Subject: Welding robot for our small-shop cells

We build machines and sell ready-made welding cells from a catalogue to small fabrication shops. We want our own six-axis arc welding robot arm on a pedestal, complete with wire feeder, spool holder and torch. We expect to build 300 a year.

It must carry 6 kg, with the load's centre 100 mm in front of the tool flange, and reach 1,430 mm from the vertical axis to the wrist centre. The jig tables are 700 to 900 mm high and stand on both sides, so the arm must turn at least 150° each way. The three main axes must reach 140°/s. With the torch on, the wrist must bend 90° and the flange turn 180°, each way.

The pedestal may cover 720 × 720 mm of floor. Some customers have their own stands, so the arm's foot must fit four M16 screws on a 300 mm square. The tool flange is ISO 9409-1-40-4-M6. Spools are D300 to ISO 544, with 15 kg of wire. The torch has a 40 mm body and a Euro connector; its cable must not bend tighter than 150 mm radius. The welding source gives 350 A at 60% duty.

The supply is 220 V and 2.5 kW. Shops run from 5 to 40 °C, with dust and spatter. If power fails, the arm must hold its pose, and it must still know its position when power returns, and any upkeep that this needs must not lose it.

We aim at a works cost of 9,000 dollars, without control cabinet and welding source. Tooling for any one piece may cost 4,000 dollars at most. Our fitters work with hand tools and one 200 kg hoist.

---

**Reach and height**

The wrist centre must come 1,430 mm from the vertical axis. I take a shoulder offset of 195, an upper arm of 590, and a forearm of 630 set 135 above the elbow axis: 195 + 590 + √(630² + 135²) = 1,429 mm.

With the wire pointing straight down, the wrist centre stands about 420 mm above the wire tip. At a 900 mm table, a 550 mm pedestal, which puts the shoulder at 970 mm, leaves the wrist 1,380 mm of horizontal reach. Standing on the floor, the arm would keep only 1,040 mm.

**What the load asks of each axis**

With the arm stretched level, J2 carries estimated masses of 26 kg (upper arm), 24 kg (elbow and feeder), 10 kg (forearm) and 3 kg (wrist), plus the 6 kg load:

9.81 × (26×0.30 + 24×0.64 + 10×0.93 + 3×1.25 + 6×1.46) = 441 N m.

| Axis | Needs, N m | Drive gives, N m | Ratio | Motor speed at full axis speed |
|---|---|---|---|---|
| J1 | 634 to reach 165°/s in 0.3 s (about 66 kg m², without rotor) | 1,225 peak | 122 | 3,350 rpm |
| J2 | 441 | 580 rated | 121 | 3,230 rpm |
| J3 | 140 (estimate, to be tested) | 167 rated | 121 | 3,430 rpm |
| J4 | 15, load held sideways | 70 rated | 80 | 4,400 rpm |
| J5 | 6×9.81×0.224 + 1.8 = 15 | 16 rated | 80 | 4,800 rpm |
| J6 | 4, a 2 kg torch 206 mm off axis | 11 rated | 50 | 4,580 rpm |

The large motors run to 3,500 rpm and the small ones to 5,000. J1 to J3 use cycloidal reducers, J4 to J6 strain wave units. Their own output bearings carry the links; at J5 a pivot bearing supports the wrist's far side as well. The tilting moments are still to be checked against the suppliers' ratings.

**Where the heavy things sit**

| Choice | Taken | Alternative | Why it loses |
|---|---|---|---|
| J3 motor | On the elbow axis | At the shoulder, with a parallel link | Saves 5 × 9.81 × 0.59 = 29 N m of 441, but adds links and pivots |
| Feeder | On the elbow | On the pedestal | The wire would be pushed along the whole arm; the elbow place costs 44 N m |
| Spool | On the turret | On the elbow | 15.7 kg adds 99 N m, leaving J2 only 7% |
| J5 motor | Across the forearm, with a belt | On the J5 axis | A 105 mm motor would stand at least 163 mm from the middle plane; the side cover ends at 89 |
| J1 cables | Through the reducer | Round the drum | 330° on a 316 mm drum sweeps 0.9 m of cable through spatter |

**Turning 330° without breaking the cables**

J1's reducer is hollow, so its motor stands aside and drives through an 86:23 spur pair. A fixed tube leads two trunks, gas hose and weld cable up the axis.

The trunks drop from a clamp in the base into the empty pedestal and rise to a clamp in the turret. About 1.3 m takes the twist: 165° / 1.3 m = 127°/m, for cable rated at 360°/m. The weld cable has 1.1 m for it, so 150°/m, and the gas hose about 0.6 m, so 275°/m; their suppliers must still confirm both. In the forearm, the wrist trunks form a coil that opens and closes with J4. The J6 leads wind on the wrist pivot like a drum.

The weld cable has 70 mm²: 350 × √0.6 / 70 = 3.9 A/mm².

**Castings, plate and bar at 300 a year**

Die-casting dies for links this large won't fit the 4,000 dollar tooling limit. Sand patterns should, and they allow cored boxes and ribs. The base doesn't move, so it can be iron. The moving links are light alloy: the upper arm casting alone, estimated at 15 kg, would weigh about 40 kg in iron and add some 75 N m at J2.

| Pieces | Material | Process and what it asks |
|---|---|---|
| Base | Cast iron | Sand cast, milled; draft and 3 mm stock |
| Turret, upper arm, elbow housing and cover, forearm, side covers, wrist housing | A356, T6 | Sand cast round cores, milled |
| Pedestal | S235 | Laser-cut plate and sawn pipe, welded |
| Tray, spool arm, panel, flat covers, motor plates, bracket | S235 | Laser-cut, some bent |
| Feeder case and lid | 5052-H32 | Laser-cut, bent, welded |
| J1 gears, stop pins | 42CrMo4 | Turned; gears hobbed |
| Cable tube, J5 shaft, wrist pivot, tool flange, centring ring, spindle | C45 | Turned |
| Pulleys, bearing cap, J6 adapter, torch bracket and clamp | 6061-T6 | Turned or milled |
| Spool hub and nut, cable sleeve | Acetal | Turned |
| Gaskets | NBR | Die-cut |
| Battery board | FR4 | Etched, components placed |
| Spool brake spring | Spring steel | Coiled |

The pedestal's top plate is first welded to a short collar. This head is 145 mm high and stands on the mill far more steadily than the whole pedestal. It is faced and drilled, then welded to the column. The column is 320 × 8 pipe: J2's peak of 1,650 N m bends it with 1,650,000 / 596,000 = 2.8 MPa.

**Stops, heat and lost power**

J1 to J3 have polyurethane sleeves on 24 mm steel pins, which meet cast lugs just beyond the working range. J4 to J6 have no hard stop.

The pivot's bearing sits 0.015 mm tight in the alloy forearm. A rise of about 22 K frees it, so a snap ring on the pivot keeps it in.

Every motor has a spring brake. J2's holds 8 × 121 = 968 N m. A small board feeds the absolute encoders from two cells, which are changed from outside, one at a time.

**Bought parts**

Motors, reducers, bearings, seals, belts, cables, feed drive and torch are bought. J1 and J2 share a motor size, as do J5 and J6, which also share a reducer size.

**Building and servicing it**

The turret takes the J1 reducer, base, cable tube and motor, then the J2 drive and upper arm. Forearm and wrist are built on the bench, joined to the elbow and screwed to the arm. The harness goes in before the covers close. The arm is then lifted by its eye bolt onto the pedestal, and feeder, spool and torch follow. One 8 mm gauge pin sets each zero: in a pair of notches at J1 to J5, and through a hole in the torch bracket into a notch at J6. Slotted motor plates tension both belts.

**Check against the brief**

- 6 kg at 100 mm: to be tested. On estimated masses J2 to J6 hold it within their rated torque and J1 swings it within its peak, but the reducers' tilting moments are unchecked. J5 has only about 1 N m to spare, without the torch cable's pull: wrist mass and pull must be measured before release, and above 16 N m J5 needs a larger drive.
- Reach: 1,429 mm, met as the rounded 1,430 rating.
- Turning: ±165° against 150°, met by the axis; the twist of weld cable and gas hose isn't proven.
- Main axis speeds: 160°/s or more, met by gearing; acceleration to be tested.
- Wrist with torch: J5 reaches 105° on the bracket's side and 130° on the other, J6 ±200°. Met as motion.
- Torch cable radius of 150 mm: **missed**. I estimate 136 mm with the wrist straight, 143 mm with J6 at 200° and 64 mm with J5 folded up to 105°. Weld programs must avoid these poses, and before release torch bracket, cable length and feeder connector must be laid out anew to keep 150 mm through 90° of J5 and 180° of J6 each way. That has to be tried with a real cable, and may cost some of J5's torque.
- Floor: 640 × 640 mm, met by the pedestal. The weld cable and its socket lie on the floor beyond it, out to 540 mm from the centre.
- Tables: met, with 1,380 mm of wrist reach at 900 mm.
- Foot, flange, spool and torch fits: met, with four 18 mm holes on a 300 mm square, four M6 on a 40 mm circle, a 50 mm hub for the 50.5 mm spool bore, a 40 mm torch clamp and a Euro socket. A customer's own stand also needs a 200 mm opening and about 500 mm of free depth for the cables.
- 350 A at 60%: conductor sized; heating to be tested.
- 220 V: met. 2.5 kW: to be tested, as the motor ratings add up to 4.35 kW. J1 and J2 alone can ask for 634 × 2.88 + 441 × 2.79 = 3,060 W, so the controller must cap the drives' joint draw at 2,300 W, which slows combined moves; the model doesn't show that limit yet. The other 200 W are for the brakes, at 24 × 3 = 72 W, the encoders and the controller itself.
- 5 to 40 °C, dust and spatter: to be tested. The J1 to J3 motors stand in the open, and their supplier must first state a protection rating.
- Holding the pose: met by brake torque, 968 N m against 441 at J2 and, with the least margin, 0.35 × 80 = 28 against 15 at J5. Position memory: provided for; to be tested with a cell change.
- Hoist: 280 kg in all less a 108 kg pedestal leaves 172 kg, of which feeder, spool and torch go on after the lift; met. Hand tools: to be tested on the first build.
- Works cost and tooling: not costed; both limits need quotes for parts and patterns before release. Sand patterns, laser-cut plate and shared drive sizes serve them.

Some weak spots stay open. Thick places in the castings need sectioning on the first pours. The conduit's loops come close to their least radius, and neighbouring loops touch in parts of the range. Weld cable and gas hose must get wear sleeves there before release, so that neither chafes through; the stiffer loops have to be tried over the full range. Both diamond pins sit between blind holes and are hard to pull; they must be changed for pins with a pulling thread. The model doesn't have the required changes yet: it still has the torch bracket, cable length and feeder connector that miss the cable radius, and it lacks the wear sleeves and the pins with a pulling thread.

design.py (build123d, millimetres) builds the pieces and their assembly, and ends with product, the parts list, where each made piece names the folder of its shop programs. Its other words: bodies: what moves as one, the first standing still; joins: how the copies of a body hold; joints: a tree, each at 0 in the pose drawn; stops: copies that meet at the end of a range; couples: gears, screws, belts and cables; springs: their two ends; cables: drawn only; order: each copy with the way it comes from, and how far; show: about six seconds of the product at work; stands: false if it is held, hung or bolted down; mounted: what a wall, door or bench holds; yearly: how many are made in a year; spec: the ratings, loads, sizes and flows of such a product; drives: what moves each axis; tools: tool points with their payload; unit: two parts of one bought reducer or screw. Part 1 of 5:

FILE: design.py
"""Six-axis arc welding robot, 6 kg and 1,430 mm, on its pedestal, with wire feeder, spool and torch."""

import math
from bisect import bisect
from collections import namedtuple
from dataclasses import dataclass, replace
from functools import cache
from itertools import accumulate

from build123d import *


# Each link is drawn in its own frame: x forward, y to the robot's left, z up. Turned pieces, and most bought ones, lie along z.

# ---------------------------------------------------------------- Axes
PEDESTAL_H = 550
SHOULDER_X, SHOULDER_Z = 195, 420
UPPER_ARM = 590
ELBOW_RISE = 135
FOREARM = 630
FLANGE_X = 124
# Degrees from the zero pose: upper arm upright, forearm level, flange forward. J2, J3 and J5 count downward.
POSE = {"J1": 2, "J2": 29, "J3": 3, "J4": -18, "J5": 51, "J6": 0}
TRAVEL = {"J1": (-165, 165), "J2": (-65, 145), "J3": (-105, 75), "J4": (-180, 180), "J5": (-130, 130), "J6": (-360, 360)}
J1_NOTCH_AT, J2_NOTCH_AT, J3_NOTCH_AT = (0, -152), (96, 84), (-62, -46)  # the floors of the zero notches, from their axes
J4_NOTCH_R, J5_NOTCH_R, J6_NOTCH_R = 73, 50, 41  # those of the wrist axes lie outside the reducers, which the gauge pin bridges

BASE = Pos(0, 0, PEDESTAL_H) * Rot(0, 0, 180)
TURRET = BASE * Rot(0, 0, POSE["J1"])
ARM = TURRET * Pos(SHOULDER_X, 0, SHOULDER_Z) * Rot(0, POSE["J2"], 0)
ELBOW = ARM * Pos(0, 0, UPPER_ARM) * Rot(0, POSE["J3"], 0)
FORE = ELBOW * Pos(0, 0, ELBOW_RISE) * Rot(POSE["J4"], 0, 0)
WRIST = FORE * Pos(FOREARM, 0, 0) * Rot(0, POSE["J5"], 0)
TOOL = WRIST * Pos(FLANGE_X, 0, 0) * Rot(POSE["J6"], 0, 0)

# ---------------------------------------------------------------- Shop standards
STOCK = 3  # on the machined faces of castings
DRAFT = 1.5
LEAD_IN = 0.5
SLIP = 0.04  # off the shaft of a locating fit
PRESS = 0.01  # on a bearing's journal, k5
SEAT = 0.015  # off the bore for a bearing, N7
SLIDE = 0.01  # the play of a bearing ring that slides home: a journal g6, a bore H6
TIGHT = 0.03  # off a light alloy bore that grips a dowel
FLOAT = 0.5  # the end room of a bearing that doesn't locate
FACE_CORD, GROOVE_W, GROOVE_DEPTH = 3, 4, 2.3
GASKET_T = 1
NOTCH_W, NOTCH_L, NOTCH_DEPTH, NOTCH_PAD = 8, 10, 6, 18  # the pad is the width of a cast lug that carries a notch
PITCH = {3: 0.5, 4: 0.7, 5: 0.8, 6: 1, 8: 1.25, 10: 1.5, 12: 1.75, 16: 2, 20: 2.5}
CLEAR = {3: 3.4, 4: 4.5, 5: 5.5, 6: 6.6, 8: 9, 10: 11, 12: 13.5, 16: 18, 20: 22}
CAP_HEAD = {3: (5.5, 2.5), 4: (7, 3), 5: (8.5, 4), 6: (10, 5), 8: (13, 6), 10: (16, 8), 16: (24, 14)}  # ISO 4762: head, key
BUTTON_HEAD = {3: (5.7, 1.65, 2), 4: (7.6, 2.2, 2.5), 5: (9.5, 2.75, 3)}  # ISO 7380: head, height, key
KEYS = {8: (2, 1), 14: (5, 2.3), 19: (6, 2.8), 22: (6, 2.8)}  # DIN 6885 by shaft: width, depth in the hub
WAYS = {"+x": (1, 0, 0), "-x": (-1, 0, 0), "+y": (0, 1, 0), "-y": (0, -1, 0), "+z": (0, 0, 1), "-z": (0, 0, -1)}
CENTRE = [(0, 0)]


def polar(r, angle, centre=(0, 0)):
    return centre[0] + r * math.cos(math.radians(angle)), centre[1] + r * math.sin(math.radians(angle))


def ring(pcd, count, start=0, centre=(0, 0)):
    return [polar(pcd / 2, start + 360 * k / count, centre) for k in range(count)]


def grid(us, vs):
    return [(u, v) for u in us for v in vs]


def both(size):
    return -size, size


def box(u0, u1, v0, v1, r=0):
    return [(u0, v0, r), (u1, v0, r), (u1, v1, r), (u0, v1, r)]


def inset(corners, by):
    """An outline of square corners that runs anticlockwise, drawn in all round."""
    def left(a, b):
        return (a[1] > b[1]) - (a[1] < b[1]), (a[0] < b[0]) - (a[0] > b[0])

    turns = [(left(a, b), left(b, c)) for a, b, c in zip(corners[-1:] + corners, corners, corners[1:] + corners[:1])]
    return [(u + by * (m[0] + n[0]), v + by * (m[1] + n[1]), r) for (u, v, r), (m, n) in zip(corners, turns)]


def point(way, at, u=0, v=0):
    """The point at that place along the axis of way; u and v are the other two coordinates, in the order x, y, z."""
    return {"x": (at, u, v), "y": (u, at, v), "z": (u, v, at)}[way[1]]


def facing(way, at, u=0, v=0, turn=0):
    """A place whose z points that way."""
    return Plane(point(way, at, u, v), x_dir=(0, 1, 0) if way[1] == "x" else (1, 0, 0), z_dir=WAYS[way]).location * Rot(0, 0, turn)


@dataclass(frozen=True)
class Holes:
    """Like holes in a face that looks one way. kind: drill, tap, ream, bore or groove. seat: diameter and height of a spot face over them."""

    way: str
    at: float
    points: list
    d: float
    depth: float
    kind: str = "drill"
    seat: tuple = None
    lead: float = 0
    through: bool = False
    fine: float = None  # the pitch of a fine thread

    @property
    def pitch(self):
        return self.fine or PITCH[self.d]

    @property
    def core(self):
        return round(self.d - self.pitch + 0.01, 1)

    @property
    def drilled(self):
        return self.depth + 3 * self.pitch if self.kind == "tap" and not self.through else self.depth

    @property
    def floor(self):
        return self.at - sum(WAYS[self.way]) * self.depth

    def places(self, above=0):
        return [facing(self.way, self.at, *p) * Pos(0, 0, above) for p in self.points]


def tapped(way, at, points, size, depth, **more):
    return Holes(way, at, points, size, depth, "tap", **more)


def clear(way, at, points, size, depth, **more):
    return Holes(way, at, points, CLEAR[size], depth, through=True, **more)


def bore(way, at, floor, d, centre=(0, 0), lead=LEAD_IN, **more):
    return Holes(way, at, [centre], d, abs(at - floor), "bore", lead=lead, **more)


def groove(way, at, ring_d, centre=(0, 0)):
    """A face groove for an O-ring of that inside diameter, which grease presses outward."""
    return Holes(way, at, [centre], ring_d + 2 * FACE_CORD, GROOVE_DEPTH, "groove")


# A machined flat: all above it is cut away inside the outline, up to height.
Flat = namedtuple("Flat", "way at outline height")
# Sheet bent about one axis. path: its outer face, which turns left at each bend; span: where it lies along the axis.
Sheet = namedtuple("Sheet", "axis path span t r")
Gear = namedtuple("Gear", "module teeth tip shift backlash")
# A bought cable clamp on one screw. foot: the height of its round foot; ways: the place and diameter of each, all at way_z.
Clamp = namedtuple("Clamp", "screw width foot height way_z ways")
# A bought sealing grommet for a hole of d. ways: the place and diameter of each cable; grip: how much wider it is than the hole.
Grommet = namedtuple("Grommet", "d ways grip")


def notch(way, at, floor, angle, length=NOTCH_L):
    """A zero notch in the edge of a face, open toward that angle. An axis stands at zero when one 8 mm gauge pin lies in both notches of its pair."""
    corners = [(*polar(NOTCH_W / 2, angle + side, polar(run, angle, floor)), 3.2) for run, side in ((0, 90), (0, -90), (18, -90), (18, 90))]
    return Flat(way, at - sum(WAYS[way]) * length, corners, length + STOCK)


def spur(module, teeth):
    return Gear(module, teeth, module * (teeth + 2), 0, 0.05 * module)


def t5(teeth):
    """A T5 pulley to DIN 7721, with grooves 2 mm deep."""
    tip, module = round(teeth * 5 / math.pi - 0.84, 1), 1.5  # a shifted gear hob generates the grooves
    return Gear(module, teeth, tip, round((tip / 2 - 2) / module - teeth / 2 + 1.25, 2), 0.5)


def belt_span(large, small, length):
    """The centre distance at which a T5 belt of that length is taut."""
    straight = length - 2.5 * (large.teeth + small.teeth)
    return (straight + math.sqrt(straight ** 2 - 2 * (large.tip - small.tip) ** 2)) / 4


# ---------------------------------------------------------------- Bought drives
# AC servo motors by flange size, each with a shaft seal, a spring brake and a 17-bit absolute encoder. The face is at z = 0, the shaft points to +z.
# The two large sizes run to 3,500 rpm, the two small ones to 5,000.
Motor = namedtuple("Motor", "side stator_l brake_l encoder_l encoder_d flange_t pilot_d pilot_h pcd screw screws shaft_d shaft_l end_screw")
M130 = Motor(130, 115, 40, 30, 116, 12, 110, 5, 145, 8, 4, 22, 55, 6)  # J1 and J2
M110 = Motor(110, 115, 40, 30, 100, 12, 95, 5, 130, 8, 4, 19, 50, 6)  # J3
M60 = Motor(60, 85, 38, 27, 56, 8, 50, 3, 70, 5, 4, 14, 30, 5)  # J4
M40 = Motor(40, 58, 25, 22, 38, 5, 30, 2.5, 46, 4, 2, 8, 25, 3)  # J5 and J6
SOCKETS_D, SOCKET_H, SOCKET_Y = (23, 17), 11, 20  # power and encoder sockets of the large motors: neither takes the other's plug
PLUG_RISE, PLUG_REACH = 14, 42
SHOULDER = 4  # the shaft is so much thicker inside the motor
OUTLET_H, OUTLET_Y = 6, 3.5  # lead outlet of the small motors, from which the leads run rearward

# Cycloidal reducers. The case seats at z = 0 and the output face lies at out_z. Their teeth and rollers are left off
Cycloid = namedtuple("Cycloid", "flange_d flange_t pilot_d pilot_l case_pcd case_screws case_screw out_d out_z out_pcd out_screws input_d")
RV50C = Cycloid(222, 18, 182, 18, 202, 8, 10, 150, 50, 118, 9, 69)  # J1, hollow
RV80E = Cycloid(222, 20, 190, 20, 206, 16, 8, 160, 50, 130, 12, 38)  # J2
RV20E = Cycloid(145, 16, 124, 18, 135, 16, 6, 105, 40, 72, 6, 35)  # J3
RV_OUT_SCREW, RV_RING_Z, RV_CORD, RV_STEM = 10, -9, 3, 23
RV50C_RATIO, RV_E_RATIO, WAVE_RATIO = 32.54, 121, 50
CENTRE_GEAR_Z, CENTRE_GEAR_PILOT, CENTRE_GEAR_PCD = -26, 70, 88

# Strain wave reducers: size 17 for J5 and J6, hollow size 32 for J4. Both seat at z = 0. Their teeth and rollers are left off
WAVE_D, WAVE_FLANGE, WAVE_NOSE_D, WAVE_OUT_D, WAVE_L, WAVE_RECESS = 79, 8, 63, 42, 27, 56
WAVE_PCD, WAVE_OUT_PCD, WAVE_SHAFT_END = 71, 26, 17
WAVE_HOLES = clear("+z", WAVE_FLANGE, ring(WAVE_PCD, 6), 4, WAVE_FLANGE)
WAVE_OUT_HOLES = tapped("+z", WAVE_L, ring(WAVE_OUT_PCD, 6, 30), 4, 7, through=True)
WAVE_OUT_BORE, WAVE_PIN = 8, (3, 8)  # the output has a centring bore and a hole for a clocking pin
WAVE_PIN_HOLE = Holes("+z", WAVE_L, [(WAVE_OUT_PCD / 2, 0)], WAVE_PIN[0] + SLIDE, WAVE_PIN[1] / 2 + 0.5, "ream")
# They are greased for life. The units bring the O-rings of their seat and output faces; the screws that reach into the grease are sealed by their thread lock.
WAVE_SEAT_RING, WAVE_OUT_RING, WAVE_CORD, WAVE_GROOVE_W, WAVE_GROOVE_DEPTH = 60, 34, 1.5, 2, 1.1
ROLL_D, ROLL_RING, ROLL_FIXED_D, ROLL_PILOT, ROLL_OUT_PILOT = 142, (18, 74), 112, 60, 100
ROLL_SHAFT_D, ROLL_SHAFT_BORE, ROLL_SHAFT_END = 48, 36, -24
ROLL_FIXED_HOLES = tapped("-z", 0, ring(84, 8, 22.5), 5, 13)
# Four output screws go in from the front, above and below the forearm. Its sides would bar a driver, so the other eight go through the ring from behind.
ROLL_OUT_SCREWS = ring(128, 12, 15)
ROLL_OUT_HOLES = tapped("+z", ROLL_RING[1], ROLL_OUT_SCREWS[2:4] + ROLL_OUT_SCREWS[8:10], 5, 14)
ROLL_THROUGH_HOLES = clear("-z", ROLL_RING[0], [p for p in ROLL_OUT_SCREWS if p not in ROLL_OUT_HOLES.points], 5, ROLL_RING[1] - ROLL_RING[0])
ROLL_SHAFT_HOLES = tapped("-z", ROLL_SHAFT_END, ring(42, 4, 45), 3, 7)

B6812, B6811, B698 = (60, 78, 10), (55, 72, 9), (8, 19, 6)  # ball bearings: bore, outside, width
SNAP_RING_WALL, SNAP_RING_T, SNAP_RING_GAP, SNAP_GROOVE_D, SNAP_GROOVE_W = 2.3, 1.5, 4, 53.8, 1.6  # shaft snap ring SW 55 and its groove
J1_SEAL, J2_SEAL, J3_SEAL, J5_SEAL = (50, 65, 8), (RV80E.input_d, 55, 8), (RV20E.input_d, 50, 8), (10, B698[1], 4)  # DIN 3760 lip seals
J1_FACE_RING, ARM_FACE_RING = 84, 44  # O-rings under the reducers' output faces
# Panel fittings, all screwed in with thread lock: thread, its pitch and length, hexagon, body, length and bore
Fitting = namedtuple("Fitting", "thread pitch reach hexagon body length bore")
TRUNK_SOCKET, ENCODER_SOCKET, SIGNAL_SOCKET = Fitting(32, 1, 12, 36, 34, 26, 0), Fitting(25, 1, 12, 30, 27, 24, 0), Fitting(12, 1, 8, 17, 15, 30, 0)
BATTERY_HOLDER = Fitting(20, 1, 48, 24, 22, 16, 0)
HOSE_FITTING, FEEDER_SOCKET, EARTH_STUD = Fitting(12, 1, 10, 17, 14, 22, 6), Fitting(20, 1.5, 10, 26, 25, 44, 0), Fitting(5, PITCH[5], 14, 10, 10, 16, 0)
LOCK_NUT_H = 5  # behind a large fitting in thin sheet
# The hard stops of J1 to J3: a polyurethane sleeve on a steel pin that stands in a bored socket. The screw only keeps the pin in
BUFFER_D, J3_BUFFER_D, BUFFER_H, STOP_D, STOP_DEPTH, STOP_SEAT = 50, 44, 23, 24, 34, 17
STOP_PIN = [(CLEAR[8], -STOP_DEPTH), (STOP_D - SLIP, -STOP_DEPTH, -1), (STOP_D - SLIP, BUFFER_H), (STOP_D + 5, BUFFER_H), (STOP_D + 5, BUFFER_H + 2.5, -0.5), (14, BUFFER_H + 2.5),
            (14, STOP_SEAT), (CLEAR[8], STOP_SEAT)]
BELT_W, BELT_T = 10, 1
CONDUIT_GLAND, CONDUIT_D = Fitting(32, 1.5, 8, 36, 38, 34, 25), 28
# Both trunks through J1 are robot cable with a PUR jacket and a wrapped screen, rated for a twist of 360 degrees a metre each way
POWER_D, SIGNAL_D, GAS_D, WELD_D = 15, 11, 9, 18  # the two screened trunks, the gas hose and the torsion weld cable of 70 mm2
WRIST_TRUNK_D, LEAD_D = 7, 5  # a trunk through J4, and a small motor's lead
WELD_GLAND, WELD_SOCKET_D, WELD_SOCKET_L = Fitting(25, 1.5, 10, 30, 29, 30, WELD_D + 0.2), 32, 100
ARM_CLAMP = Clamp(8, 30, 6, 48, 27, ((-26, CONDUIT_D), (24, WELD_D), (44, GAS_D)))
J4_CLAMP = Clamp(4, 14, 0, 22, 14, ((-8, WRIST_TRUNK_D), (8, WRIST_TRUNK_D)))
TRUNK_CLAMP, LEAD_CLAMP = Clamp(6, 16, 0, 24, 12, ((13, POWER_D), (-11, SIGNAL_D))), Clamp(4, 10, 0, 13, 8, ((-7, LEAD_D), (7, LEAD_D)))
HANGER_NUT = tapped("+z", TRUNK_CLAMP.height, CENTRE, TRUNK_CLAMP.screw, 10, through=True)  # in the upper half of the clamp from which the trunks hang
MOTOR_GROMMET, ELBOW_GROMMET = Grommet(32, ((-6, 0, 10), (6, 0, 7)), 2), Grommet(32, ((-6, -3, 10), (6, -3, 7), (0, 8, 7)), 2)
GAS_GROMMET, WELD_GROMMET, LEAD_GROMMET = Grommet(16, ((0, 0, GAS_D),), 1.1), Grommet(25, ((0, 0, WELD_D),), 1.1), Grommet(12, ((0, 0, 4),), 1.1)


def motor_holes(m):
    return clear("-z", -m.flange_t, ring(m.pcd, m.screws, 45), m.screw, m.flange_t)


def case_holes(rv):
    return clear("+z", rv.flange_t, ring(rv.case_pcd, rv.case_screws), rv.case_screw, rv.flange_t)


def output_holes(rv):
    return tapped("+z", rv.out_z, ring(rv.out_pcd, rv.out_screws), RV_OUT_SCREW, 21)


def shaft_hole(m):
    return tapped("+z", m.shaft_l, CENTRE, m.end_screw, 2.5 * m.end_screw)


def sockets(m):
    """Where the power and the encoder lead leave a motor, on its +x side."""
    if m.side < M110.side:
        return [facing("-z", 2 - m.stator_l, (m.side + OUTLET_H) / 2, y) for y in both(OUTLET_Y)]
    brake_z, encoder_z = -m.stator_l - m.brake_l / 2, -m.stator_l - m.brake_l - m.encoder_l / 2
    return [facing("+x", m.side / 2 + SOCKET_H, y, z) for y, z in zip(both(SOCKET_Y), (brake_z, encoder_z))]


def stop_holes(way, at, centre):
    """The seat, socket and thread for a stop pin."""
    out = sum(WAYS[way])
    floor = at - out * STOP_DEPTH
    return bore(way, at + out * STOCK, at, BUFFER_D + 4, centre, lead=0), bore(way, at, floor, STOP_D, centre), tapped(way, floor, [centre], 8, 16)


def grommet_hole(way, at, centre, grommet, depth=10, relief=4):
    return Holes(way, at, [centre], grommet.d, depth, "bore", (grommet.d + 7, relief), through=True)


# ---------------------------------------------------------------- Pedestal
FLOOR_PLATE, PLATE_T = 640, 20
ANCHOR_HOLES = clear("+z", PLATE_T, grid(both(265), both(265)), 20, PLATE_T)
COLUMN_D, COLUMN_WALL = 320, 8
TOP_PLATE_T, TOP_BLANK_T = 22, 25  # faced after welding
# Top plate and collar are welded into a head that is low enough for the mill. It is machined, then butt welded to the column, and the seam is dressed flush
HEAD_COLLAR_H = 120
COLUMN_H = PEDESTAL_H - PLATE_T - HEAD_COLLAR_H - TOP_PLATE_T
# The weld cable enters the column between two gussets, and rises on the axis of J1
COLUMN_GLAND_ANGLE = 25
COLUMN_GLAND_HOLE = tapped("+x", COLUMN_D / 2 - 1.5, [(0, 70)], WELD_GLAND.thread, COLUMN_WALL, seat=(36, 2), through=True, fine=WELD_GLAND.pitch)
GUSSET_T = 12
GUSSET = [(12, 0), (100, 0), (100, 12), (12, 150), (0, 150), (0, 12)]
PLATE_OPENING = 200

# ---------------------------------------------------------------- Base
FOOT, FOOT_T, FOOT_R = 340, 22, 20
FOOT_BOLTS = grid(both(150), both(150))
FOOT_HOLES = clear("+z", FOOT_T - 2, FOOT_BOLTS, 16, FOOT_T - 2, seat=(28, 4))
JACK_HOLES = tapped("+z", FOOT_T, grid(both(128), both(150)), 10, FOOT_T, through=True)
TOP_PLATE_HOLES = tapped("+z", TOP_PLATE_T, FOOT_BOLTS, 16, TOP_PLATE_T, through=True)
FOOT_PINS, FOOT_PIN_D, FOOT_PIN_L = [(150, -115), (-150, -115)], 12, 24  # a round and a diamond pin locate the base
TOP_PLATE_PIN_HOLES = Holes("+z", TOP_PLATE_T, FOOT_PINS, FOOT_PIN_D - TIGHT, FOOT_PIN_L / 2, "ream")
BASE_PIN_HOLES = Holes("-z", 0, FOOT_PINS, FOOT_PIN_D + 0.02, FOOT_PIN_L / 2 + 0.5, "ream")
DRUM_D, DRUM_H, DRUM_WALL = 316, 135, 10
BASE_BOX_X, BASE_BOX_Y, BASE_BOX_H = -255, 98, 125
BASE_WINDOW = box(-72, 72, 24, 102, 10)
J1_SEAT_Z = 120
J1_OUT_Z = J1_SEAT_Z - RV50C.out_z
BASE_DECK_Z = J1_OUT_Z - 24  # the underside of the deck
TUBE_D, TUBE_BORE, TUBE_FLANGE, TUBE_TOP, TUBE_RING_Z = 50, 42, (84, 6), 196, 9
TUBE_SCREWS = ring(70, 4, 45)
J1_STOP_R, J1_STOP_Z, J1_LUG_Y = 190, 130, 17
BASE_UNDERSIDE = Flat("-z", 0, box(BASE_BOX_X - 15, FOOT / 2 + 5, *both(FOOT / 2 + 5)), STOCK)
BASE_REAR = Flat("-x", BASE_BOX_X, box(*both(BASE_BOX_Y + 2), -STOCK, BASE_BOX_H + 2), 8)
BASE_DECK_SEAT = bore("-z", BASE_DECK_Z - STOCK, BASE_DECK_Z, 142, lead=0)
BASE_TUBE_BORE = bore("-z", BASE_DECK_Z, J1_OUT_Z + 6, TUBE_D, through=True)
BASE_OUT_HOLES = clear("-z", BASE_DECK_Z, output_holes(RV50C).points, RV_OUT_SCREW, J1_OUT_Z - BASE_DECK_Z)
BASE_TUBE_HOLES = tapped("-z", BASE_DECK_Z, TUBE_SCREWS, 5, 12)
BASE_RING = bore("+z", J1_OUT_Z + 6, J1_OUT_Z + 3, RV50C.pilot_d + 8, lead=0)  # the reducer's case turns 2 mm above it
BASE_PILOT = bore("+z", BASE_RING.floor, J1_OUT_Z, RV50C.out_d)
BASE_GROOVE = groove("+z", J1_OUT_Z, J1_FACE_RING)
BASE_STOP_HOLES = stop_holes("+z", J1_STOP_Z, (-J1_STOP_R, 0))
# Grease that is pumped in at the turret passes down through the J1 reducer and leaves by this gallery
DRAIN_AT, GALLERY_Z = (-10, -33), J1_OUT_Z - 12
BASE_DRAIN = Holes("+z", J1_OUT_Z, [DRAIN_AT], 8, J1_OUT_Z - GALLERY_Z - 2, through=True)
BASE_OUTLET = tapped("-y", -DRUM_D / 2 + 1, [(DRAIN_AT[0], GALLERY_Z)], 16, 15, seat=(25, 4), fine=1.5)
BASE_GALLERY = Holes("-y", BASE_OUTLET.at, BASE_OUTLET.points, 12, DRAIN_AT[1] + BASE_DRAIN.d / 2 - BASE_OUTLET.at)
BASE_CLAMP_HOLE = tapped("-z", 40, [(-128, 10)], TRUNK_CLAMP.screw, 13, seat=(30, STOCK))
BASE_EARTH = tapped("-y", 3 - BASE_BOX_Y, [(-215, 45)], EARTH_STUD.thread, 10, seat=(14, 3), through=True)  # its seat stays bare
BASE_NOTCH = notch("+z", DRUM_H, J1_NOTCH_AT, -90)
PANEL_SCREWS = grid(both(83), (18, 62, 106))
BASE_PANEL_HOLES = tapped("-x", BASE_BOX_X, PANEL_SCREWS, 5, 9)
TUBE_HOLES = clear("-z", -TUBE_FLANGE[1], TUBE_SCREWS, 5, TUBE_FLANGE[1])
TUBE = [(TUBE_BORE, -TUBE_FLANGE[1], -1), (TUBE_FLANGE[0], -TUBE_FLANGE[1], -0.5), (TUBE_FLANGE[0], 0, -0.5), (TUBE_D - SLIP, 0),
        (TUBE_D - SLIP, TUBE_TOP - BASE_DECK_Z, -1.5), (TUBE_BORE, TUBE_TOP - BASE_DECK_Z, -1)]
TUBE_GROOVE = (TUBE_D - 3.2, TUBE_RING_Z - 1.5, TUBE_RING_Z + 1.5)  # for an O-ring of 2 mm cord: floor, from, to

# The connector panel closes the back of the base. Its two trunk sockets differ in size, and the encoder batteries are changed from outside, one at a time.
PANEL_T = 5
PANEL_BACK = BASE_BOX_X - GASKET_T
PANEL_X = PANEL_BACK - PANEL_T
PANEL = box(-91, 91, 9, 115, 6)
PANEL_HOLES = clear("-x", PANEL_X, PANEL_SCREWS, 5, PANEL_T)
PANEL_POWER = tapped("-x", PANEL_X, [(6, 44)], TRUNK_SOCKET.thread, PANEL_T, through=True, fine=1)
PANEL_SIGNAL = tapped("-x", PANEL_X, [(52, 44)], ENCODER_SOCKET.thread, PANEL_T, through=True, fine=1)
PANEL_GAS = tapped("-x", PANEL_X, [(-29, 36)], HOSE_FITTING.thread, PANEL_T, through=True, fine=1)
PANEL_EARTH = tapped("-x", PANEL_X, [(-24, 76)], EARTH_STUD.thread, PANEL_T, through=True)
BOARD_L, BOARD_W, BOARD_T, BOARD_AT, SPACER_H = 74, 30, 1.6, (31, 83), 6
BOARD_HOLES = Holes("+z", BOARD_T, grid(both(BOARD_L / 2 - 4.5), both(BOARD_W / 2 - 4.5)), 3.2, BOARD_T, through=True)
PANEL_BOARD_HOLES = tapped("-x", PANEL_X, [(BOARD_AT[0] + u, BOARD_AT[1] + v) for u, v in BOARD_HOLES.points], 3, PANEL_T, through=True)
PANEL_BATTERY_HOLES = tapped("-x", PANEL_X, [(-56, 58), (-56, 88)], BATTERY_HOLDER.thread, PANEL_T, through=True, fine=1)

# ---------------------------------------------------------------- J1 gearing
J1_WHEEL, J1_PINION = spur(2, 86), spur(2, 23)
J1_MOTOR_ANGLE, J1_MOTOR_Z = 250, 205
J1_MOTOR_AT = polar(J1_WHEEL.module * (J1_WHEEL.teeth + J1_PINION.teeth) / 2, J1_MOTOR_ANGLE)
J1_CASE_TURN = J1_MOTOR_ANGLE - 247.5  # the pinion lies between two case screws
WHEEL_Z, WHEEL_W, WHEEL_SHOULDER, WHEEL_BORE = J1_SEAT_Z - CENTRE_GEAR_Z, 16, 4, 53
J1_BEARING_Z = WHEEL_Z + WHEEL_W + WHEEL_SHOULDER
WHEEL_TOP = WHEEL_W + WHEEL_SHOULDER + B6812[2]
WHEEL = [(CENTRE_GEAR_PILOT, 0, -0.5), (J1_WHEEL.tip, 0, -0.5), (J1_WHEEL.tip, WHEEL_W, -0.5), (65, WHEEL_W), (65, WHEEL_W + WHEEL_SHOULDER),
         (B6812[0] + PRESS, WHEEL_W + WHEEL_SHOULDER), (B6812[0] + PRESS, WHEEL_TOP, -0.5), (WHEEL_BORE, WHEEL_TOP, -0.5), (WHEEL_BORE, 5), (CENTRE_GEAR_PILOT, 5)]
WHEEL_HOLES = clear("+z", 8, ring(CENTRE_GEAR_PCD, 6), 5, 8, seat=(10, WHEEL_W - 8))
CENTRE_GEAR_HOLES = tapped("-z", CENTRE_GEAR_Z, WHEEL_HOLES.points, 5, 9, through=True)
PINION_TEETH, PINION_SEAT = (41, 61), M130.shaft_l + 0.5  # along the motor's shaft
PINION_NOSE_D, PINION_HUB_Z = M130.shaft_d + SHOULDER - 1, M130.pilot_h + 1.5  # the nose bears on the shaft's shoulder alone, and keeps the hub off the motor's housing
PINION = [(M130.shaft_d, M130.pilot_h, -0.3), (PINION_NOSE_D, M130.pilot_h, -0.2), (PINION_NOSE_D, PINION_HUB_Z), (36, PINION_HUB_Z, -3), (36, PINION_TEETH[0]),
          (J1_PINION.tip, PINION_TEETH[0], -0.5), (J1_PINION.tip, PINION_TEETH[1], -0.5), (30, PINION_TEETH[1], -0.5), (30, PINION_SEAT), (M130.shaft_d, PINION_SEAT)]
PINION_WASHER = (6.4, 27, 2)

# ---------------------------------------------------------------- Turret
J2_AT = (SHOULDER_X, SHOULDER_Z)
ARM_Y = -60  # the upper arm's inner face
DECK_Z, DECK_TOP = DRUM_H + 3, 192
BARREL_D, BARREL_Y, BARREL_WALL = 270, (ARM_Y + 3, DRUM_D / 2 + 1), 9
NECK = [(142, 0, 135, -26, 66, 4), (170, 0, 172, -30, 105, 4), (200, 5, 215, -32, 130, 4.5), (240, 25, 252, -32, 140, 5),
        (290, 48, 264, -32, 142, 5), (340, 72, 280, -32, 142, 5), (390, 90, 295, -32, 140, 5)]
NECK_ROOM = [(194, 14, 186, -23, 112, 4.5), (240, 34, 236, -23, 131, 5), (290, 57, 248, -23, 133, 5), (350, 85, 268, -23, 133, 5)]
CREST, CREST_Y = [(64, 410), (80, 552, 16), (200, 552), (200, 410)], 146
CREST_ROOF, EYE_BOSS_X, EYE_BOSS_Y = 539, 114, 32  # the crest is hollow but for the boss of the eye bolt
CREST_ROOM = [(82, 460), (91, CREST_ROOF, 9), (170, CREST_ROOF), (170, 460)]
TURRET_BOX_X, TURRET_BOX_Y, TURRET_BOX_TOP = -152, (-35, 100), 310
TURRET_MOUTH = box(-132, 6, -24, 82, 12)
TURRET_WALL_Y = -21  # the inner face of the thick side wall, which carries the trunks' hanger clamp
J2_SEAT_Y, CUP_FLOOR_Y, J2_MOTOR_Y = -26, -14, 20
J2_BUFFER_R, J2_BUFFER_ANGLE, OVERRUN = 163, 18, 3
TURRET_FLOOR_Z, TURRET_PAD = 203, box(-122, -14, 14, 79, 8)  # the harness is fixed to a pad on the floor of the junction box
HOOD, HOOD_ROOM, HOOD_Y = box(167, 223, 290, 347, 10), box(175, 215, 275, 339, 6), 64  # the hood through which the J2 leads leave the motor's cup
LID_SCREWS = [(-141, -20), (-141, 86), (-63, 90), (13, 88), (13, -20)]
SPOOL_ARM_SCREWS = grid((-115, -30), (219, 263))
HATCH = box(18, 112, 220, 258, 14)
HATCH_X, HATCH_SCREWS = 241, [(28, 239), (102, 239)]
TURRET_UNDERSIDE = bore("-z", J1_SEAT_Z - STOCK, J1_SEAT_Z, 240, lead=0)
TURRET_J1_BORE = bore("-z", J1_SEAT_Z, J1_BEARING_Z, RV50C.pilot_d, lead=1)
TURRET_BEARING_BORE = bore("-z", J1_BEARING_Z, J1_BEARING_Z + B6812[2] + FLOAT, B6812[1] + SLIDE)
TURRET_RELIEF = bore("-z", TURRET_BEARING_BORE.floor, TURRET_BEARING_BORE.floor + 1.5, 72, lead=0)
TURRET_J1_SEAL_BORE = bore("-z", TURRET_RELIEF.floor, TURRET_RELIEF.floor + J1_SEAL[2], J1_SEAL[1])
TURRET_TUBE_BORE = bore("-z", TURRET_J1_SEAL_BORE.floor, TUBE_TOP, TUBE_D + 2, lead=0, through=True)
TURRET_J1_HOLES = tapped("-z", J1_SEAT_Z, ring(RV50C.case_pcd, RV50C.case_screws, J1_CASE_TURN), RV50C.case_screw, 20)
TURRET_MOTOR_PAD = Flat("+z", J1_MOTOR_Z, box(-118, 28.5, -180, TURRET_BOX_Y[0] - 1, 11), 10)
TURRET_MOTOR_RING_SEAT = bore("+z", J1_MOTOR_Z, J1_MOTOR_Z - 1.5, M130.pilot_d + 5.4, J1_MOTOR_AT, lead=0)  # for an O-ring of 2 mm cord
TURRET_J1_PILOT = bore("+z", TURRET_MOTOR_RING_SEAT.floor, J1_MOTOR_Z - 6, M130.pilot_d, J1_MOTOR_AT, lead=0.3)
TURRET_PINION_BORE = bore("+z", TURRET_J1_PILOT.floor, J1_SEAT_Z + 20, J1_PINION.tip + 4, J1_MOTOR_AT, lead=0)
TURRET_J1_MOTOR_HOLES = tapped("+z", J1_MOTOR_Z, ring(M130.pcd, 4, 45, J1_MOTOR_AT), 8, 15)
TURRET_LID_SEAT = Flat("+z", TURRET_BOX_TOP, box(TURRET_BOX_X - 12, 21, TURRET_BOX_Y[0] - 12, TURRET_BOX_Y[1] + 16, 11), 8)
TURRET_LID_HOLES = tapped("+z", TURRET_BOX_TOP, LID_SCREWS, 5, 10)
TURRET_PAD_SEAT = Flat("+z", TURRET_FLOOR_Z, box(-131, -3, 3, 81.5, 11), STOCK)
TURRET_CLAMP_HOLE = tapped("+z", TURRET_FLOOR_Z, [(-26, 52)], TRUNK_CLAMP.screw, 13)
# The screw of the hanger clamp is driven from outside, with sealant under its head
TURRET_HANGER_HOLE = clear("-y", TURRET_BOX_Y[0] + 2, [(74, 259)], TRUNK_CLAMP.screw, 14, seat=(14, 4))
TURRET_J1_GREASE = tapped("-y", J1_MOTOR_AT[1] - 66.5, [(J1_MOTOR_AT[0], 188)], 10, 12, seat=(18, 3), through=True, fine=1)  # the inlet of J1
TURRET_GREASE_WAY = Holes("-y", TURRET_J1_GREASE.at, TURRET_J1_GREASE.points, TURRET_J1_GREASE.core, 42, through=True)
TURRET_WELD_HOLE = tapped("-y", -30, [(140, 273)], WELD_GLAND.thread, 10, seat=(36, 4), through=True, fine=WELD_GLAND.pitch)
TURRET_EARTH = tapped("-y", TURRET_BOX_Y[0] + 1, [(70, 222)], EARTH_STUD.thread, 14, seat=(14, 3), through=True)  # its seat stays bare
TURRET_NOTCHES = notch("-z", DECK_Z, J1_NOTCH_AT, -90), notch("-y", BARREL_Y[0], (SHOULDER_X + J2_NOTCH_AT[0], SHOULDER_Z + J2_NOTCH_AT[1]), 0)
TURRET_EYE_HOLE = tapped("+z", 549, [(130, 12)], 10, 20, seat=(28, 8), through=True)
EYE_D, EYE_BORE, EYE_COLLAR, EYE_SHANK = 45, 25, (25, 8), 17  # lifting eye bolt DIN 580 M10
CREST_CELL = [*CREST_ROOM[:2], (EYE_BOSS_X, CREST_ROOF, 4), (EYE_BOSS_X, TURRET_EYE_HOLE.floor, 4), (140, TURRET_EYE_HOLE.floor)]  # beside and under its boss
TURRET_J2_SEAT = bore("-y", J2_SEAT_Y - STOCK, J2_SEAT_Y, RV80E.flange_d + 8, J2_AT, lead=0)
TURRET_J2_BORE = bore("-y", J2_SEAT_Y, J2_SEAT_Y + RV80E.pilot_l + 1, RV80E.pilot_d, J2_AT, lead=1)
TURRET_J2_HOLES = tapped("-y", J2_SEAT_Y, ring(RV80E.case_pcd, RV80E.case_screws, 0, J2_AT), RV80E.case_screw, 17)
TURRET_GLAND_HOLE = tapped("-y", -30, [(128, 232)], CONDUIT_GLAND.thread, 12, seat=(44, 6), through=True, fine=1.5)
TURRET_GROMMET_HOLES = grommet_hole("-y", TURRET_BOX_Y[0] + 1, (-122, 250), MOTOR_GROMMET), grommet_hole("+y", HOOD_Y - 1, (SHOULDER_X, 320), MOTOR_GROMMET)
TURRET_GAS_HOLE = grommet_hole("-y", -30, (95, 280), GAS_GROMMET, relief=6)
TURRET_J2_PAD = Flat("+y", J2_MOTOR_Y, [(SHOULDER_X + x, SHOULDER_Z + z, 11) for x, z in ((-70, -69), (70, -69), (92, 0), (70, 69), (-70, 69))], STOCK)
TURRET_J2_PILOT = bore("+y", J2_MOTOR_Y, J2_MOTOR_Y - 6, M130.pilot_d, J2_AT)
TURRET_J2_SEAL_BORE = bore("+y", TURRET_J2_PILOT.floor, TURRET_J2_PILOT.floor - J2_SEAL[2], J2_SEAL[1], J2_AT)
TURRET_J2_PASSAGE = bore("+y", TURRET_J2_SEAL_BORE.floor, TURRET_J2_BORE.floor, RV80E.input_d + 4, J2_AT, lead=0, through=True)
TURRET_J2_MOTOR_HOLES = tapped("+y", J2_MOTOR_Y, ring(M130.pcd, 4, 45, J2_AT), 8, 15)
TURRET_J2_GREASE = tapped("+y", J2_MOTOR_Y, [(SHOULDER_X + 77, SHOULDER_Z)], 10, 25, through=True, fine=1)
TURRET_ARM_SEAT = Flat("+y", TURRET_BOX_Y[1], box(TURRET_BOX_X - 12, -4, DECK_TOP + 5, TURRET_BOX_TOP + 18, 11), 5)
TURRET_ARM_HOLES = tapped("+y", TURRET_BOX_Y[1], SPOOL_ARM_SCREWS, 8, 12, through=True)
HATCH_OPENING = box(38, 92, 227, 251, 11)
TURRET_HATCH_SEAT = Flat("+x", HATCH_X, box(16, 114, 218, 260, 16), 25)
TURRET_HATCH = Flat("+x", HATCH_X - 35, HATCH_OPENING, 35)
TURRET_HATCH_HOLES = tapped("+x", HATCH_X, HATCH_SCREWS, 4, 10)
COVER_T = 3
TURRET_LID = box(TURRET_BOX_X + 3, 20, TURRET_BOX_Y[0] + 3, TURRET_BOX_Y[1] - 2, 11)
LID_Z, HATCH_COVER_X = TURRET_BOX_TOP + GASKET_T, HATCH_X + GASKET_T
LID_HOLES = clear("+z", LID_Z + COVER_T, LID_SCREWS, 5, COVER_T)
TURRET_BLOCK, TURRET_BLOCK_AT = (64, 56, 30), (-84, 50)  # harness connector block
TURRET_BLOCK_HOLES = clear("+z", TURRET_BLOCK[2], grid((0,), both(TURRET_BLOCK[1] / 4)), 4, TURRET_BLOCK[2])
TURRET_PAD_HOLES = tapped("+z", TURRET_FLOOR_Z, [(TURRET_BLOCK_AT[0] + u, TURRET_BLOCK_AT[1] + v) for u, v in TURRET_BLOCK_HOLES.points], 4, 12)
HATCH_HOLES = clear("+x", HATCH_COVER_X + COVER_T, HATCH_SCREWS, 4, COVER_T)

# ---------------------------------------------------------------- Upper arm
J3_AT = (0, UPPER_ARM)
SHOULDER_HUB_R, ELBOW_HUB_R = 112, 76
ARM_ROWS = [(-SHOULDER_HUB_R, -SHOULDER_HUB_R, SHOULDER_HUB_R, -135, ARM_Y, 5), (60, -92, 104, -137, ARM_Y, 5), (150, -56, 92, -140, ARM_Y, 5),
            (250, -44, 89, -142, ARM_Y, 5), (385, -45, 88, -141, ARM_Y, 5), (470, -52, 80, -128, ARM_Y, 5), (540, -66, 76, -110, ARM_Y, 5),
            (UPPER_ARM + ELBOW_HUB_R, -ELBOW_HUB_R, ELBOW_HUB_R, -104, ARM_Y, 5)]
# The ribbed pocket, at each cross rib: z, then x of the rear wall, the spine and the front wall, then the floor's y
POCKET = [(128, -52, 10, 48, -118), (185, -38, 19, 78, -122), (250, -32, 22, 77, -124), (315, -32, 22, 77, -124), (380, -33, 21, 76, -120),
          (430, -36, 18, 72, -112), (478, -41, 14, 66, -102)]
ROOT_CELL = [(*polar(r, angle), 7) for r, angles in ((127, (49, 80, 111)), (107, (111, 80, 49))) for angle in angles]  # lightens the root of the arm
RIB_T, RIB_SLANT = 7, 14
J2_OUT_Y = J2_SEAT_Y - RV80E.out_z
J3_SEAT_Y, J3_MOTOR_Y = -32, 12
J3_OUT_Y = J3_SEAT_Y - RV20E.out_z
J3_BUFFER_R, J3_BUFFER_ANGLE = 106, -80
HUB_CAP_D, HUB_CAP_Y, HUB_CAP_SCREWS = 184, -138, ring(172, 4, 45)
ARM_J2_RECESS = bore("+y", ARM_Y, J2_OUT_Y + 4, RV80E.pilot_d + 6, lead=1)
ARM_J2_PILOT = bore("+y", ARM_J2_RECESS.floor, J2_OUT_Y, RV80E.out_d)
ARM_J3_RECESS = bore("+y", ARM_Y, J3_OUT_Y + 4, RV20E.pilot_d + 6, J3_AT, lead=1)
ARM_J3_PILOT = bore("+y", ARM_J3_RECESS.floor, J3_OUT_Y, RV20E.out_d, J3_AT)
ARM_GROOVES = groove("+y", J2_OUT_Y, ARM_FACE_RING), groove("+y", J3_OUT_Y, ARM_FACE_RING, J3_AT)
ARM_STOP_HOLES = [stop_holes("+y", ARM_Y - 1.5, centre) for centre in (polar(J2_BUFFER_R, 90 - J2_BUFFER_ANGLE), polar(J3_BUFFER_R, J3_BUFFER_ANGLE, J3_AT))]
ARM_NOTCHES = notch("+y", ARM_Y, J2_NOTCH_AT, 0), notch("+y", ARM_Y, (J3_NOTCH_AT[0], UPPER_ARM + J3_NOTCH_AT[1]), 180)
ARM_CAP_SEAT = bore("-y", HUB_CAP_Y - 6, HUB_CAP_Y, HUB_CAP_D + 8, lead=0)
ARM_J2_SEAT = bore("-y", J2_OUT_Y - 22 - STOCK, J2_OUT_Y - 22, 150, lead=0)
ARM_J2_HOLES = clear("-y", ARM_J2_SEAT.floor, output_holes(RV80E).points, RV_OUT_SCREW, 22)
ARM_J2_PLUG = tapped("-y", ARM_J2_SEAT.floor, CENTRE, 16, 22, through=True, fine=1.5)
ARM_CAP_HOLES = tapped("-y", HUB_CAP_Y, HUB_CAP_SCREWS, 5, 10)

ARM_J3_HOLES = clear("-y", J3_OUT_Y - 18, ring(RV20E.out_pcd, RV20E.out_screws, 0, J3_AT), RV_OUT_SCREW, 18, seat=(18, 22))
ARM_J3_PLUG = tapped("-y", J3_OUT_Y - 26, [J3_AT], 16, 26, seat=(25, 12), through=True, fine=1.5)
ARM_CLAMP_HOLES = tapped("-y", -138, [(18, 215), (18, 385)], 8, 16, seat=(34, 8))
ARM_EARTH = tapped("-y", -137, [(16, 170)], EARTH_STUD.thread, 16, seat=(14, 6))  # its seat stays bare
HUB_CAP_HOLES = clear("+z", COVER_T, HUB_CAP_SCREWS, 5, COVER_T)

# ---------------------------------------------------------------- Elbow
J4_AT = (0, ELBOW_RISE)
ELBOW_BARREL_D = 164
CASE_REAR, CASE_FRONT, J4_SEAT_X, ELBOW_COVER_END, PAD_Z = -30, 58, 68, -180, 214
CASE = [(-56, 75, 14), (110, 75, 14), (110, 160, 14), (58, 160, 8), (58, 200, 14), (-56, 200, 14)]
CASE_ROOM = [(-49, 82, 8), (103, 82, 8), (103, 153, 8), (51, 153, 12), (51, 193, 8), (-49, 193, 8)]
J4_POSTS, J4_PLATE_X, J4_PLATE_T = [(-35, 182), (35, 182), (-35, 94)], 0, 6
ELBOW_COVER_SCREWS = [(-16, 207), (16, 207), (42, 68), (88, 68)]
ELBOW_COVER_BOSSES = [box(y - 8, y + 8, z - 7, z + 20, 6) for y, z in ELBOW_COVER_SCREWS[2:]]  # for the two lower screws
WEB, WEB_Y = [(0, 20), (79, 20), (CASE_FRONT + 5, 88), (0, 88)], (-56, 12)  # joins the case's walls to the barrel
ELBOW_EARS = [box(y - 8, y + 8, *sorted((z + math.copysign(6, z - ELBOW_RISE), z - math.copysign(20, z - ELBOW_RISE))), 6) for y, z in ELBOW_COVER_SCREWS]
TRAY_SCREWS = grid((-12, 36), both(32))
J4_PULLEY, J4_PINION, J4_BELT, J4_MOTOR_ANGLE = t5(40), t5(25), 305, -15
J4_MOTOR_AT = polar(belt_span(J4_PULLEY, J4_PINION, J4_BELT), J4_MOTOR_ANGLE, J4_AT)
J4_MOTOR_X = J4_PLATE_X - J4_PLATE_T
ELBOW_J3_SEAT = bore("-y", BARREL_Y[0] - 1, J3_SEAT_Y, RV20E.flange_d + 3, lead=0)
ELBOW_J3_BORE = bore("-y", J3_SEAT_Y, J3_SEAT_Y + RV20E.pilot_l + 1, RV20E.pilot_d, lead=1)
ELBOW_J3_HOLES = tapped("-y", J3_SEAT_Y, case_holes(RV20E).points, RV20E.case_screw, 16)
ELBOW_MOTOR_PAD = Flat("+y", J3_MOTOR_Y, box(-100, 100, -100, 59, 11), 10)
ELBOW_J3_PILOT = bore("+y", J3_MOTOR_Y, J3_MOTOR_Y - 6, M110.pilot_d)
ELBOW_SEAL_BORE = bore("+y", ELBOW_J3_PILOT.floor, ELBOW_J3_PILOT.floor - J3_SEAL[2], J3_SEAL[1])
ELBOW_PASSAGE = bore("+y", ELBOW_SEAL_BORE.floor, ELBOW_J3_BORE.floor, RV20E.input_d + 4, lead=0, through=True)
ELBOW_MOTOR_HOLES = tapped("+y", J3_MOTOR_Y, motor_holes(M110).points, 8, 15)
ELBOW_GREASE = tapped("+y", J3_MOTOR_Y, [polar(64, -78.75)], 10, 24, fine=1)  # opens beside the reducer's case, between two screws
ELBOW_J4_SEAT = bore("+x", J4_SEAT_X + STOCK, J4_SEAT_X, ROLL_FIXED_D + 8, J4_AT, lead=0)
ELBOW_J4_BORE = bore("+x", J4_SEAT_X, J4_SEAT_X - 18, ROLL_PILOT, J4_AT, through=True)
ELBOW_REAR = Flat("-x", CASE_REAR, [(-70, 74.5, 11), (20, 74.5), (20, 59), (124, 59, 11), (124, 232, 11), (-70, 232, 11)], 6)
ELBOW_SCREW_SEAT = bore("-x", J4_SEAT_X - 14 - STOCK, J4_SEAT_X - 14, 94, J4_AT, lead=0)
ELBOW_J4_HOLES = clear("+x", J4_SEAT_X, [(u, ELBOW_RISE + v) for u, v in ROLL_FIXED_HOLES.points], 5, 14)
ELBOW_POST_HOLES = tapped("-x", J4_PLATE_X, J4_POSTS, 6, 13)
ELBOW_PLATE_SEAT = Flat("-x", J4_PLATE_X, inset(CASE_ROOM, 1), STOCK + 1)
ELBOW_COVER_HOLES = tapped("-x", CASE_REAR, ELBOW_COVER_SCREWS, 5, 12)
ELBOW_PAD = Flat("+z", PAD_Z, box(CASE_REAR - 16, CASE_FRONT + 10, *both(60), 11), 7)
ELBOW_PAD_HOLES = tapped("+z", PAD_Z, TRAY_SCREWS, 6, 14)
ELBOW_COVER_RIM = Flat("+x", CASE_REAR, box(-70, 124, 48, 226, 11), STOCK)
ELBOW_COVER_EARS = clear("-x", CASE_REAR - 10, ELBOW_COVER_SCREWS, 5, 10)
ELBOW_GLAND_HOLE = tapped("-y", -53, [(-85, 160)], CONDUIT_GLAND.thread, 9, seat=(44, 4), through=True, fine=1.5)
ELBOW_GROMMET_HOLE = grommet_hole("-z", 79.5, (-125, 16), ELBOW_GROMMET, 8)
ELBOW_LUG = box(45, J4_NOTCH_R + NOTCH_DEPTH + 1, *(ELBOW_RISE + z for z in both(NOTCH_PAD / 2)), 3)  # carries the J4 notch
ELBOW_NOTCHES = notch("-y", BARREL_Y[0], J3_NOTCH_AT, 180), notch("+x", J4_SEAT_X, (J4_NOTCH_R, ELBOW_RISE), 0, J4_SEAT_X - CASE_FRONT - 1)
J4_PLATE = [(max(y, -44), z, r) for y, z, r in inset(CASE_ROOM, 3)]
J4_WINDOW, J4_SLACK, J4_TAKE_UP = box(-33, 32, 97, 171, 22), 4.5, 1.5
J4_PLATE_MOTOR_HOLES = tapped("-x", J4_MOTOR_X, ring(M60.pcd, 4, 45, J4_MOTOR_AT), 5, J4_PLATE_T, through=True)
ELBOW_BLOCK, ELBOW_BLOCK_AT = (48, 18, 28), (0, 181)  # harness connector block
J4_PLATE_BLOCK_HOLES = clear("+x", J4_PLATE_X, grid(both(ELBOW_BLOCK[0] / 2 - 8), ELBOW_BLOCK_AT[1:]), 4, J4_PLATE_T)
# A bracket on the motor plate holds the trunks' clamp behind the cable sleeve
J4_CLAMP_AT, J4_CLAMP_Z = (-56, 6), ELBOW_RISE - 18
CLAMP_BRACKET = Sheet("y", [(J4_MOTOR_X, 85), (J4_MOTOR_X, J4_CLAMP_Z), (J4_CLAMP_AT[0] - 8, J4_CLAMP_Z)], tuple(J4_CLAMP_AT[1] + y for y in both(16)), 4, 5)
CLAMP_BRACKET_HOLES = clear("-x", J4_MOTOR_X - CLAMP_BRACKET.t, grid([J4_CLAMP_AT[1] + y for y in both(9)], (91,)), 4, CLAMP_BRACKET.t)
CLAMP_BRACKET_THREAD = tapped("+z", J4_CLAMP_Z, [J4_CLAMP_AT], J4_CLAMP.screw, CLAMP_BRACKET.t, through=True)
J4_PLATE_BRACKET_HOLES = tapped("-x", J4_MOTOR_X, CLAMP_BRACKET_HOLES.points, 4, J4_PLATE_T, through=True)
J4_BELT_X, J4_PULLEY_END = 10, J4_SEAT_X + ROLL_SHAFT_END
J4_PULLEY_TEETH = (J4_BELT_X - 2, J4_BELT_X + BELT_W + 2)
J4_PULLEY_BLANK = [(34, J4_PULLEY_TEETH[0], -0.5), (J4_PULLEY.tip, J4_PULLEY_TEETH[0]), (J4_PULLEY.tip, J4_PULLEY_TEETH[1]), (54, J4_PULLEY_TEETH[1]),
                   (54, J4_PULLEY_END + 3, -0.5), (ROLL_SHAFT_D + SLIP, J4_PULLEY_END + 3, -0.5), (ROLL_SHAFT_D + SLIP, J4_PULLEY_END), (34, J4_PULLEY_END)]
J4_PULLEY_HOLES = clear("-z", J4_PULLEY_END - 24, ROLL_SHAFT_HOLES.points, 3, 24, seat=(6, J4_PULLEY_END - 24 - J4_PULLEY_TEETH[0]))
FOREARM_X = J4_SEAT_X + ROLL_RING[1]
SLEEVE_X = FOREARM_X + 3  # the cable sleeve's collar lies between the reducer and the forearm
SLEEVE = [(25, -12, -1), (31, -12, -0.5), (31, SLEEVE_X), (58, SLEEVE_X, -0.5), (58, SLEEVE_X + 4, -0.5), (25, SLEEVE_X + 4, -1.5)]

# ---------------------------------------------------------------- Forearm
J5_AT = (FOREARM, 0)
FOREARM_FLANGE_D, FOREARM_FLANGE_T, SIDE_Y, FORK_Y, FORK_ROOT, FORK_R = 144, 14, 62, 43, 525, 56
FOREARM_ROWS = [(150, -57, 57, -57, 57, 2), (200, -55, 55, -55, 55, 2), (250, -54, 54, -53, 53, 2.1), (282, -60, 60, -55, 55, 3.2), (314, -68, 68, -57, 57, 7),
                (480, -68, 68, -57, 57, 7), (570, -68, 68, -FORK_R, FORK_R, 7), (FOREARM + FORK_R, -68, 68, -FORK_R, FORK_R, 7)]
FOREARM_ROOM = [(160, -46, 46, -46, 46, 2), (200, -48, 48, -48, 48, 2), (250, -47, 47, -46, 46, 2.1), (290, -46, 46, -48, 48, 3), (330, -43, 43, -50, 50, 5),
                (FORK_ROOT - 9, -43, 43, -50, 50, 5)]
FOREARM_WINDOW = box(340, 508, -25, 25, 8)
LEDGE_Y = 50  # the seat of the J5 reducer, motor plate and pivot bearing
SIDE_COVER_X, SIDE_COVER_R, SIDE_COVER_H, SIDE_COVER_WALL = (308, 684), 47, 26, 4
SIDE_SCREWS = [*grid((355, 455, 565), both(40)), (677, 0)]
J5_PULLEY, J5_PINION, J5_BELT = t5(32), t5(20), 450
J5_MOTOR_AT = (FOREARM - belt_span(J5_PULLEY, J5_PINION, J5_BELT), 0)
J5_PLATE, J5_PLATE_T, J5_PLATE_SCREWS = box(382, 506, -35, 35, 8), 5, grid((410, 492), both(30))
J5_PLATE_MOTOR_HOLES = tapped("-y", LEDGE_Y, ring(M40.pcd, 2, -45, J5_MOTOR_AT), 4, J5_PLATE_T, through=True)
FOREARM_BLOCK, FOREARM_BLOCK_AT = (36, 36, 20), (402, 0)  # harness connector block
J5_PLATE_BLOCK_HOLES = clear("+y", LEDGE_Y + J5_PLATE_T, grid([FOREARM_BLOCK_AT[0] + u for u in both(FOREARM_BLOCK[0] / 2 - 8)], (0,)), 4, J5_PLATE_T)
J5_PLATE_TONGUE = box(345, 390, -18, 18, 6)  # reaches into the window, and carries the trunks' clamp
J5_PLATE_CLAMP_HOLE = tapped("-y", LEDGE_Y, [(354, 0)], J4_CLAMP.screw, J5_PLATE_T, through=True)
FOREARM_FACE = bore("-x", FOREARM_X - 6, FOREARM_X, FOREARM_FLANGE_D + 8, lead=0)
FOREARM_PILOT = bore("-x", FOREARM_X, SLEEVE_X + 0.5, ROLL_OUT_PILOT)
FOREARM_SLEEVE_SEAT = bore("-x", FOREARM_PILOT.floor, SLEEVE_X + 4.2, 58.4, lead=0)
FOREARM_FLANGE_HOLES = clear("+x", FOREARM_X + FOREARM_FLANGE_T, ROLL_OUT_HOLES.points, 5, FOREARM_FLANGE_T)
FOREARM_FLANGE_THREADS = tapped("-x", FOREARM_X, ROLL_THROUGH_HOLES.points, 5, FOREARM_FLANGE_T, through=True)
SCREW_SEAT_D, SCREW_SEAT_W = 118, 6  # the ring in front of the flange on which its screws' heads stand
FOREARM_SIDES = [Flat(way, y, box(265, 700, *both(70)), 8) for way, y in (("+y", SIDE_Y), ("-y", -SIDE_Y))]
FOREARM_COVER_HOLES = [tapped(side.way, side.at, SIDE_SCREWS, 4, 11) for side in FOREARM_SIDES]
FOREARM_J5_SEAT = bore("+y", SIDE_Y, LEDGE_Y, WAVE_D + 2, J5_AT, lead=0)
FOREARM_J5_BORE = bore("+y", LEDGE_Y, FORK_Y - 1, WAVE_NOSE_D, J5_AT, through=True)
FOREARM_J5_HOLES = tapped("+y", LEDGE_Y, ring(WAVE_PCD, 6, 0, J5_AT), 4, LEDGE_Y - FORK_Y, through=True)
FOREARM_PLATE_SEAT = Flat("+y", LEDGE_Y, box(378, 510, -36, 36, 9), SIDE_Y - LEDGE_Y)
FOREARM_PLATE_HOLES = tapped("+y", LEDGE_Y, J5_PLATE_SCREWS, 4, 11, through=True)
FOREARM_BEARING_BORE = bore("-y", -SIDE_Y, -LEDGE_Y, B6811[1] - SEAT, J5_AT)
FOREARM_PASSAGE = bore("-y", -LEDGE_Y, 1 - FORK_Y, WAVE_NOSE_D + 4, J5_AT, lead=0, through=True)  # the reducer's bore is bored through it, in line with the bearing's
FOREARM_CLAMP_HOLE = tapped("-y", -SIDE_Y, [(530, -23)], LEAD_CLAMP.screw, 9)
FOREARM_LUG = box(FOREARM_X + 1, FOREARM_X + FOREARM_FLANGE_T - 1, 60, J4_NOTCH_R + NOTCH_DEPTH, 2)  # carries the J4 notch
FOREARM_NOTCHES = notch("-x", FOREARM_X, (J4_NOTCH_R, 0), 0, FOREARM_FLANGE_T), notch("-y", -SIDE_Y, (FOREARM, J5_NOTCH_R), 90, SIDE_Y - FORK_Y + 1)
SIDE_COVER_RIM = Flat("-z", 0, box(SIDE_COVER_X[0] - 12, SIDE_COVER_X[1] + 12, *both(60)), 2)
SIDE_COVER_HOLES = clear("+z", 6, SIDE_SCREWS, 4, 6, seat=(8, SIDE_COVER_H))
GASKET_HOLES = clear("+z", GASKET_T, SIDE_SCREWS, 4, GASKET_T)

# ---------------------------------------------------------------- Wrist
WRIST_R, WRIST_Y, WRIST_NOSE_D, WRIST_FACE = 50, 40, 80, 74
WRIST_ROOM, WRIST_ROOM_END = box(-27, 22, -23, 23, 8), -36
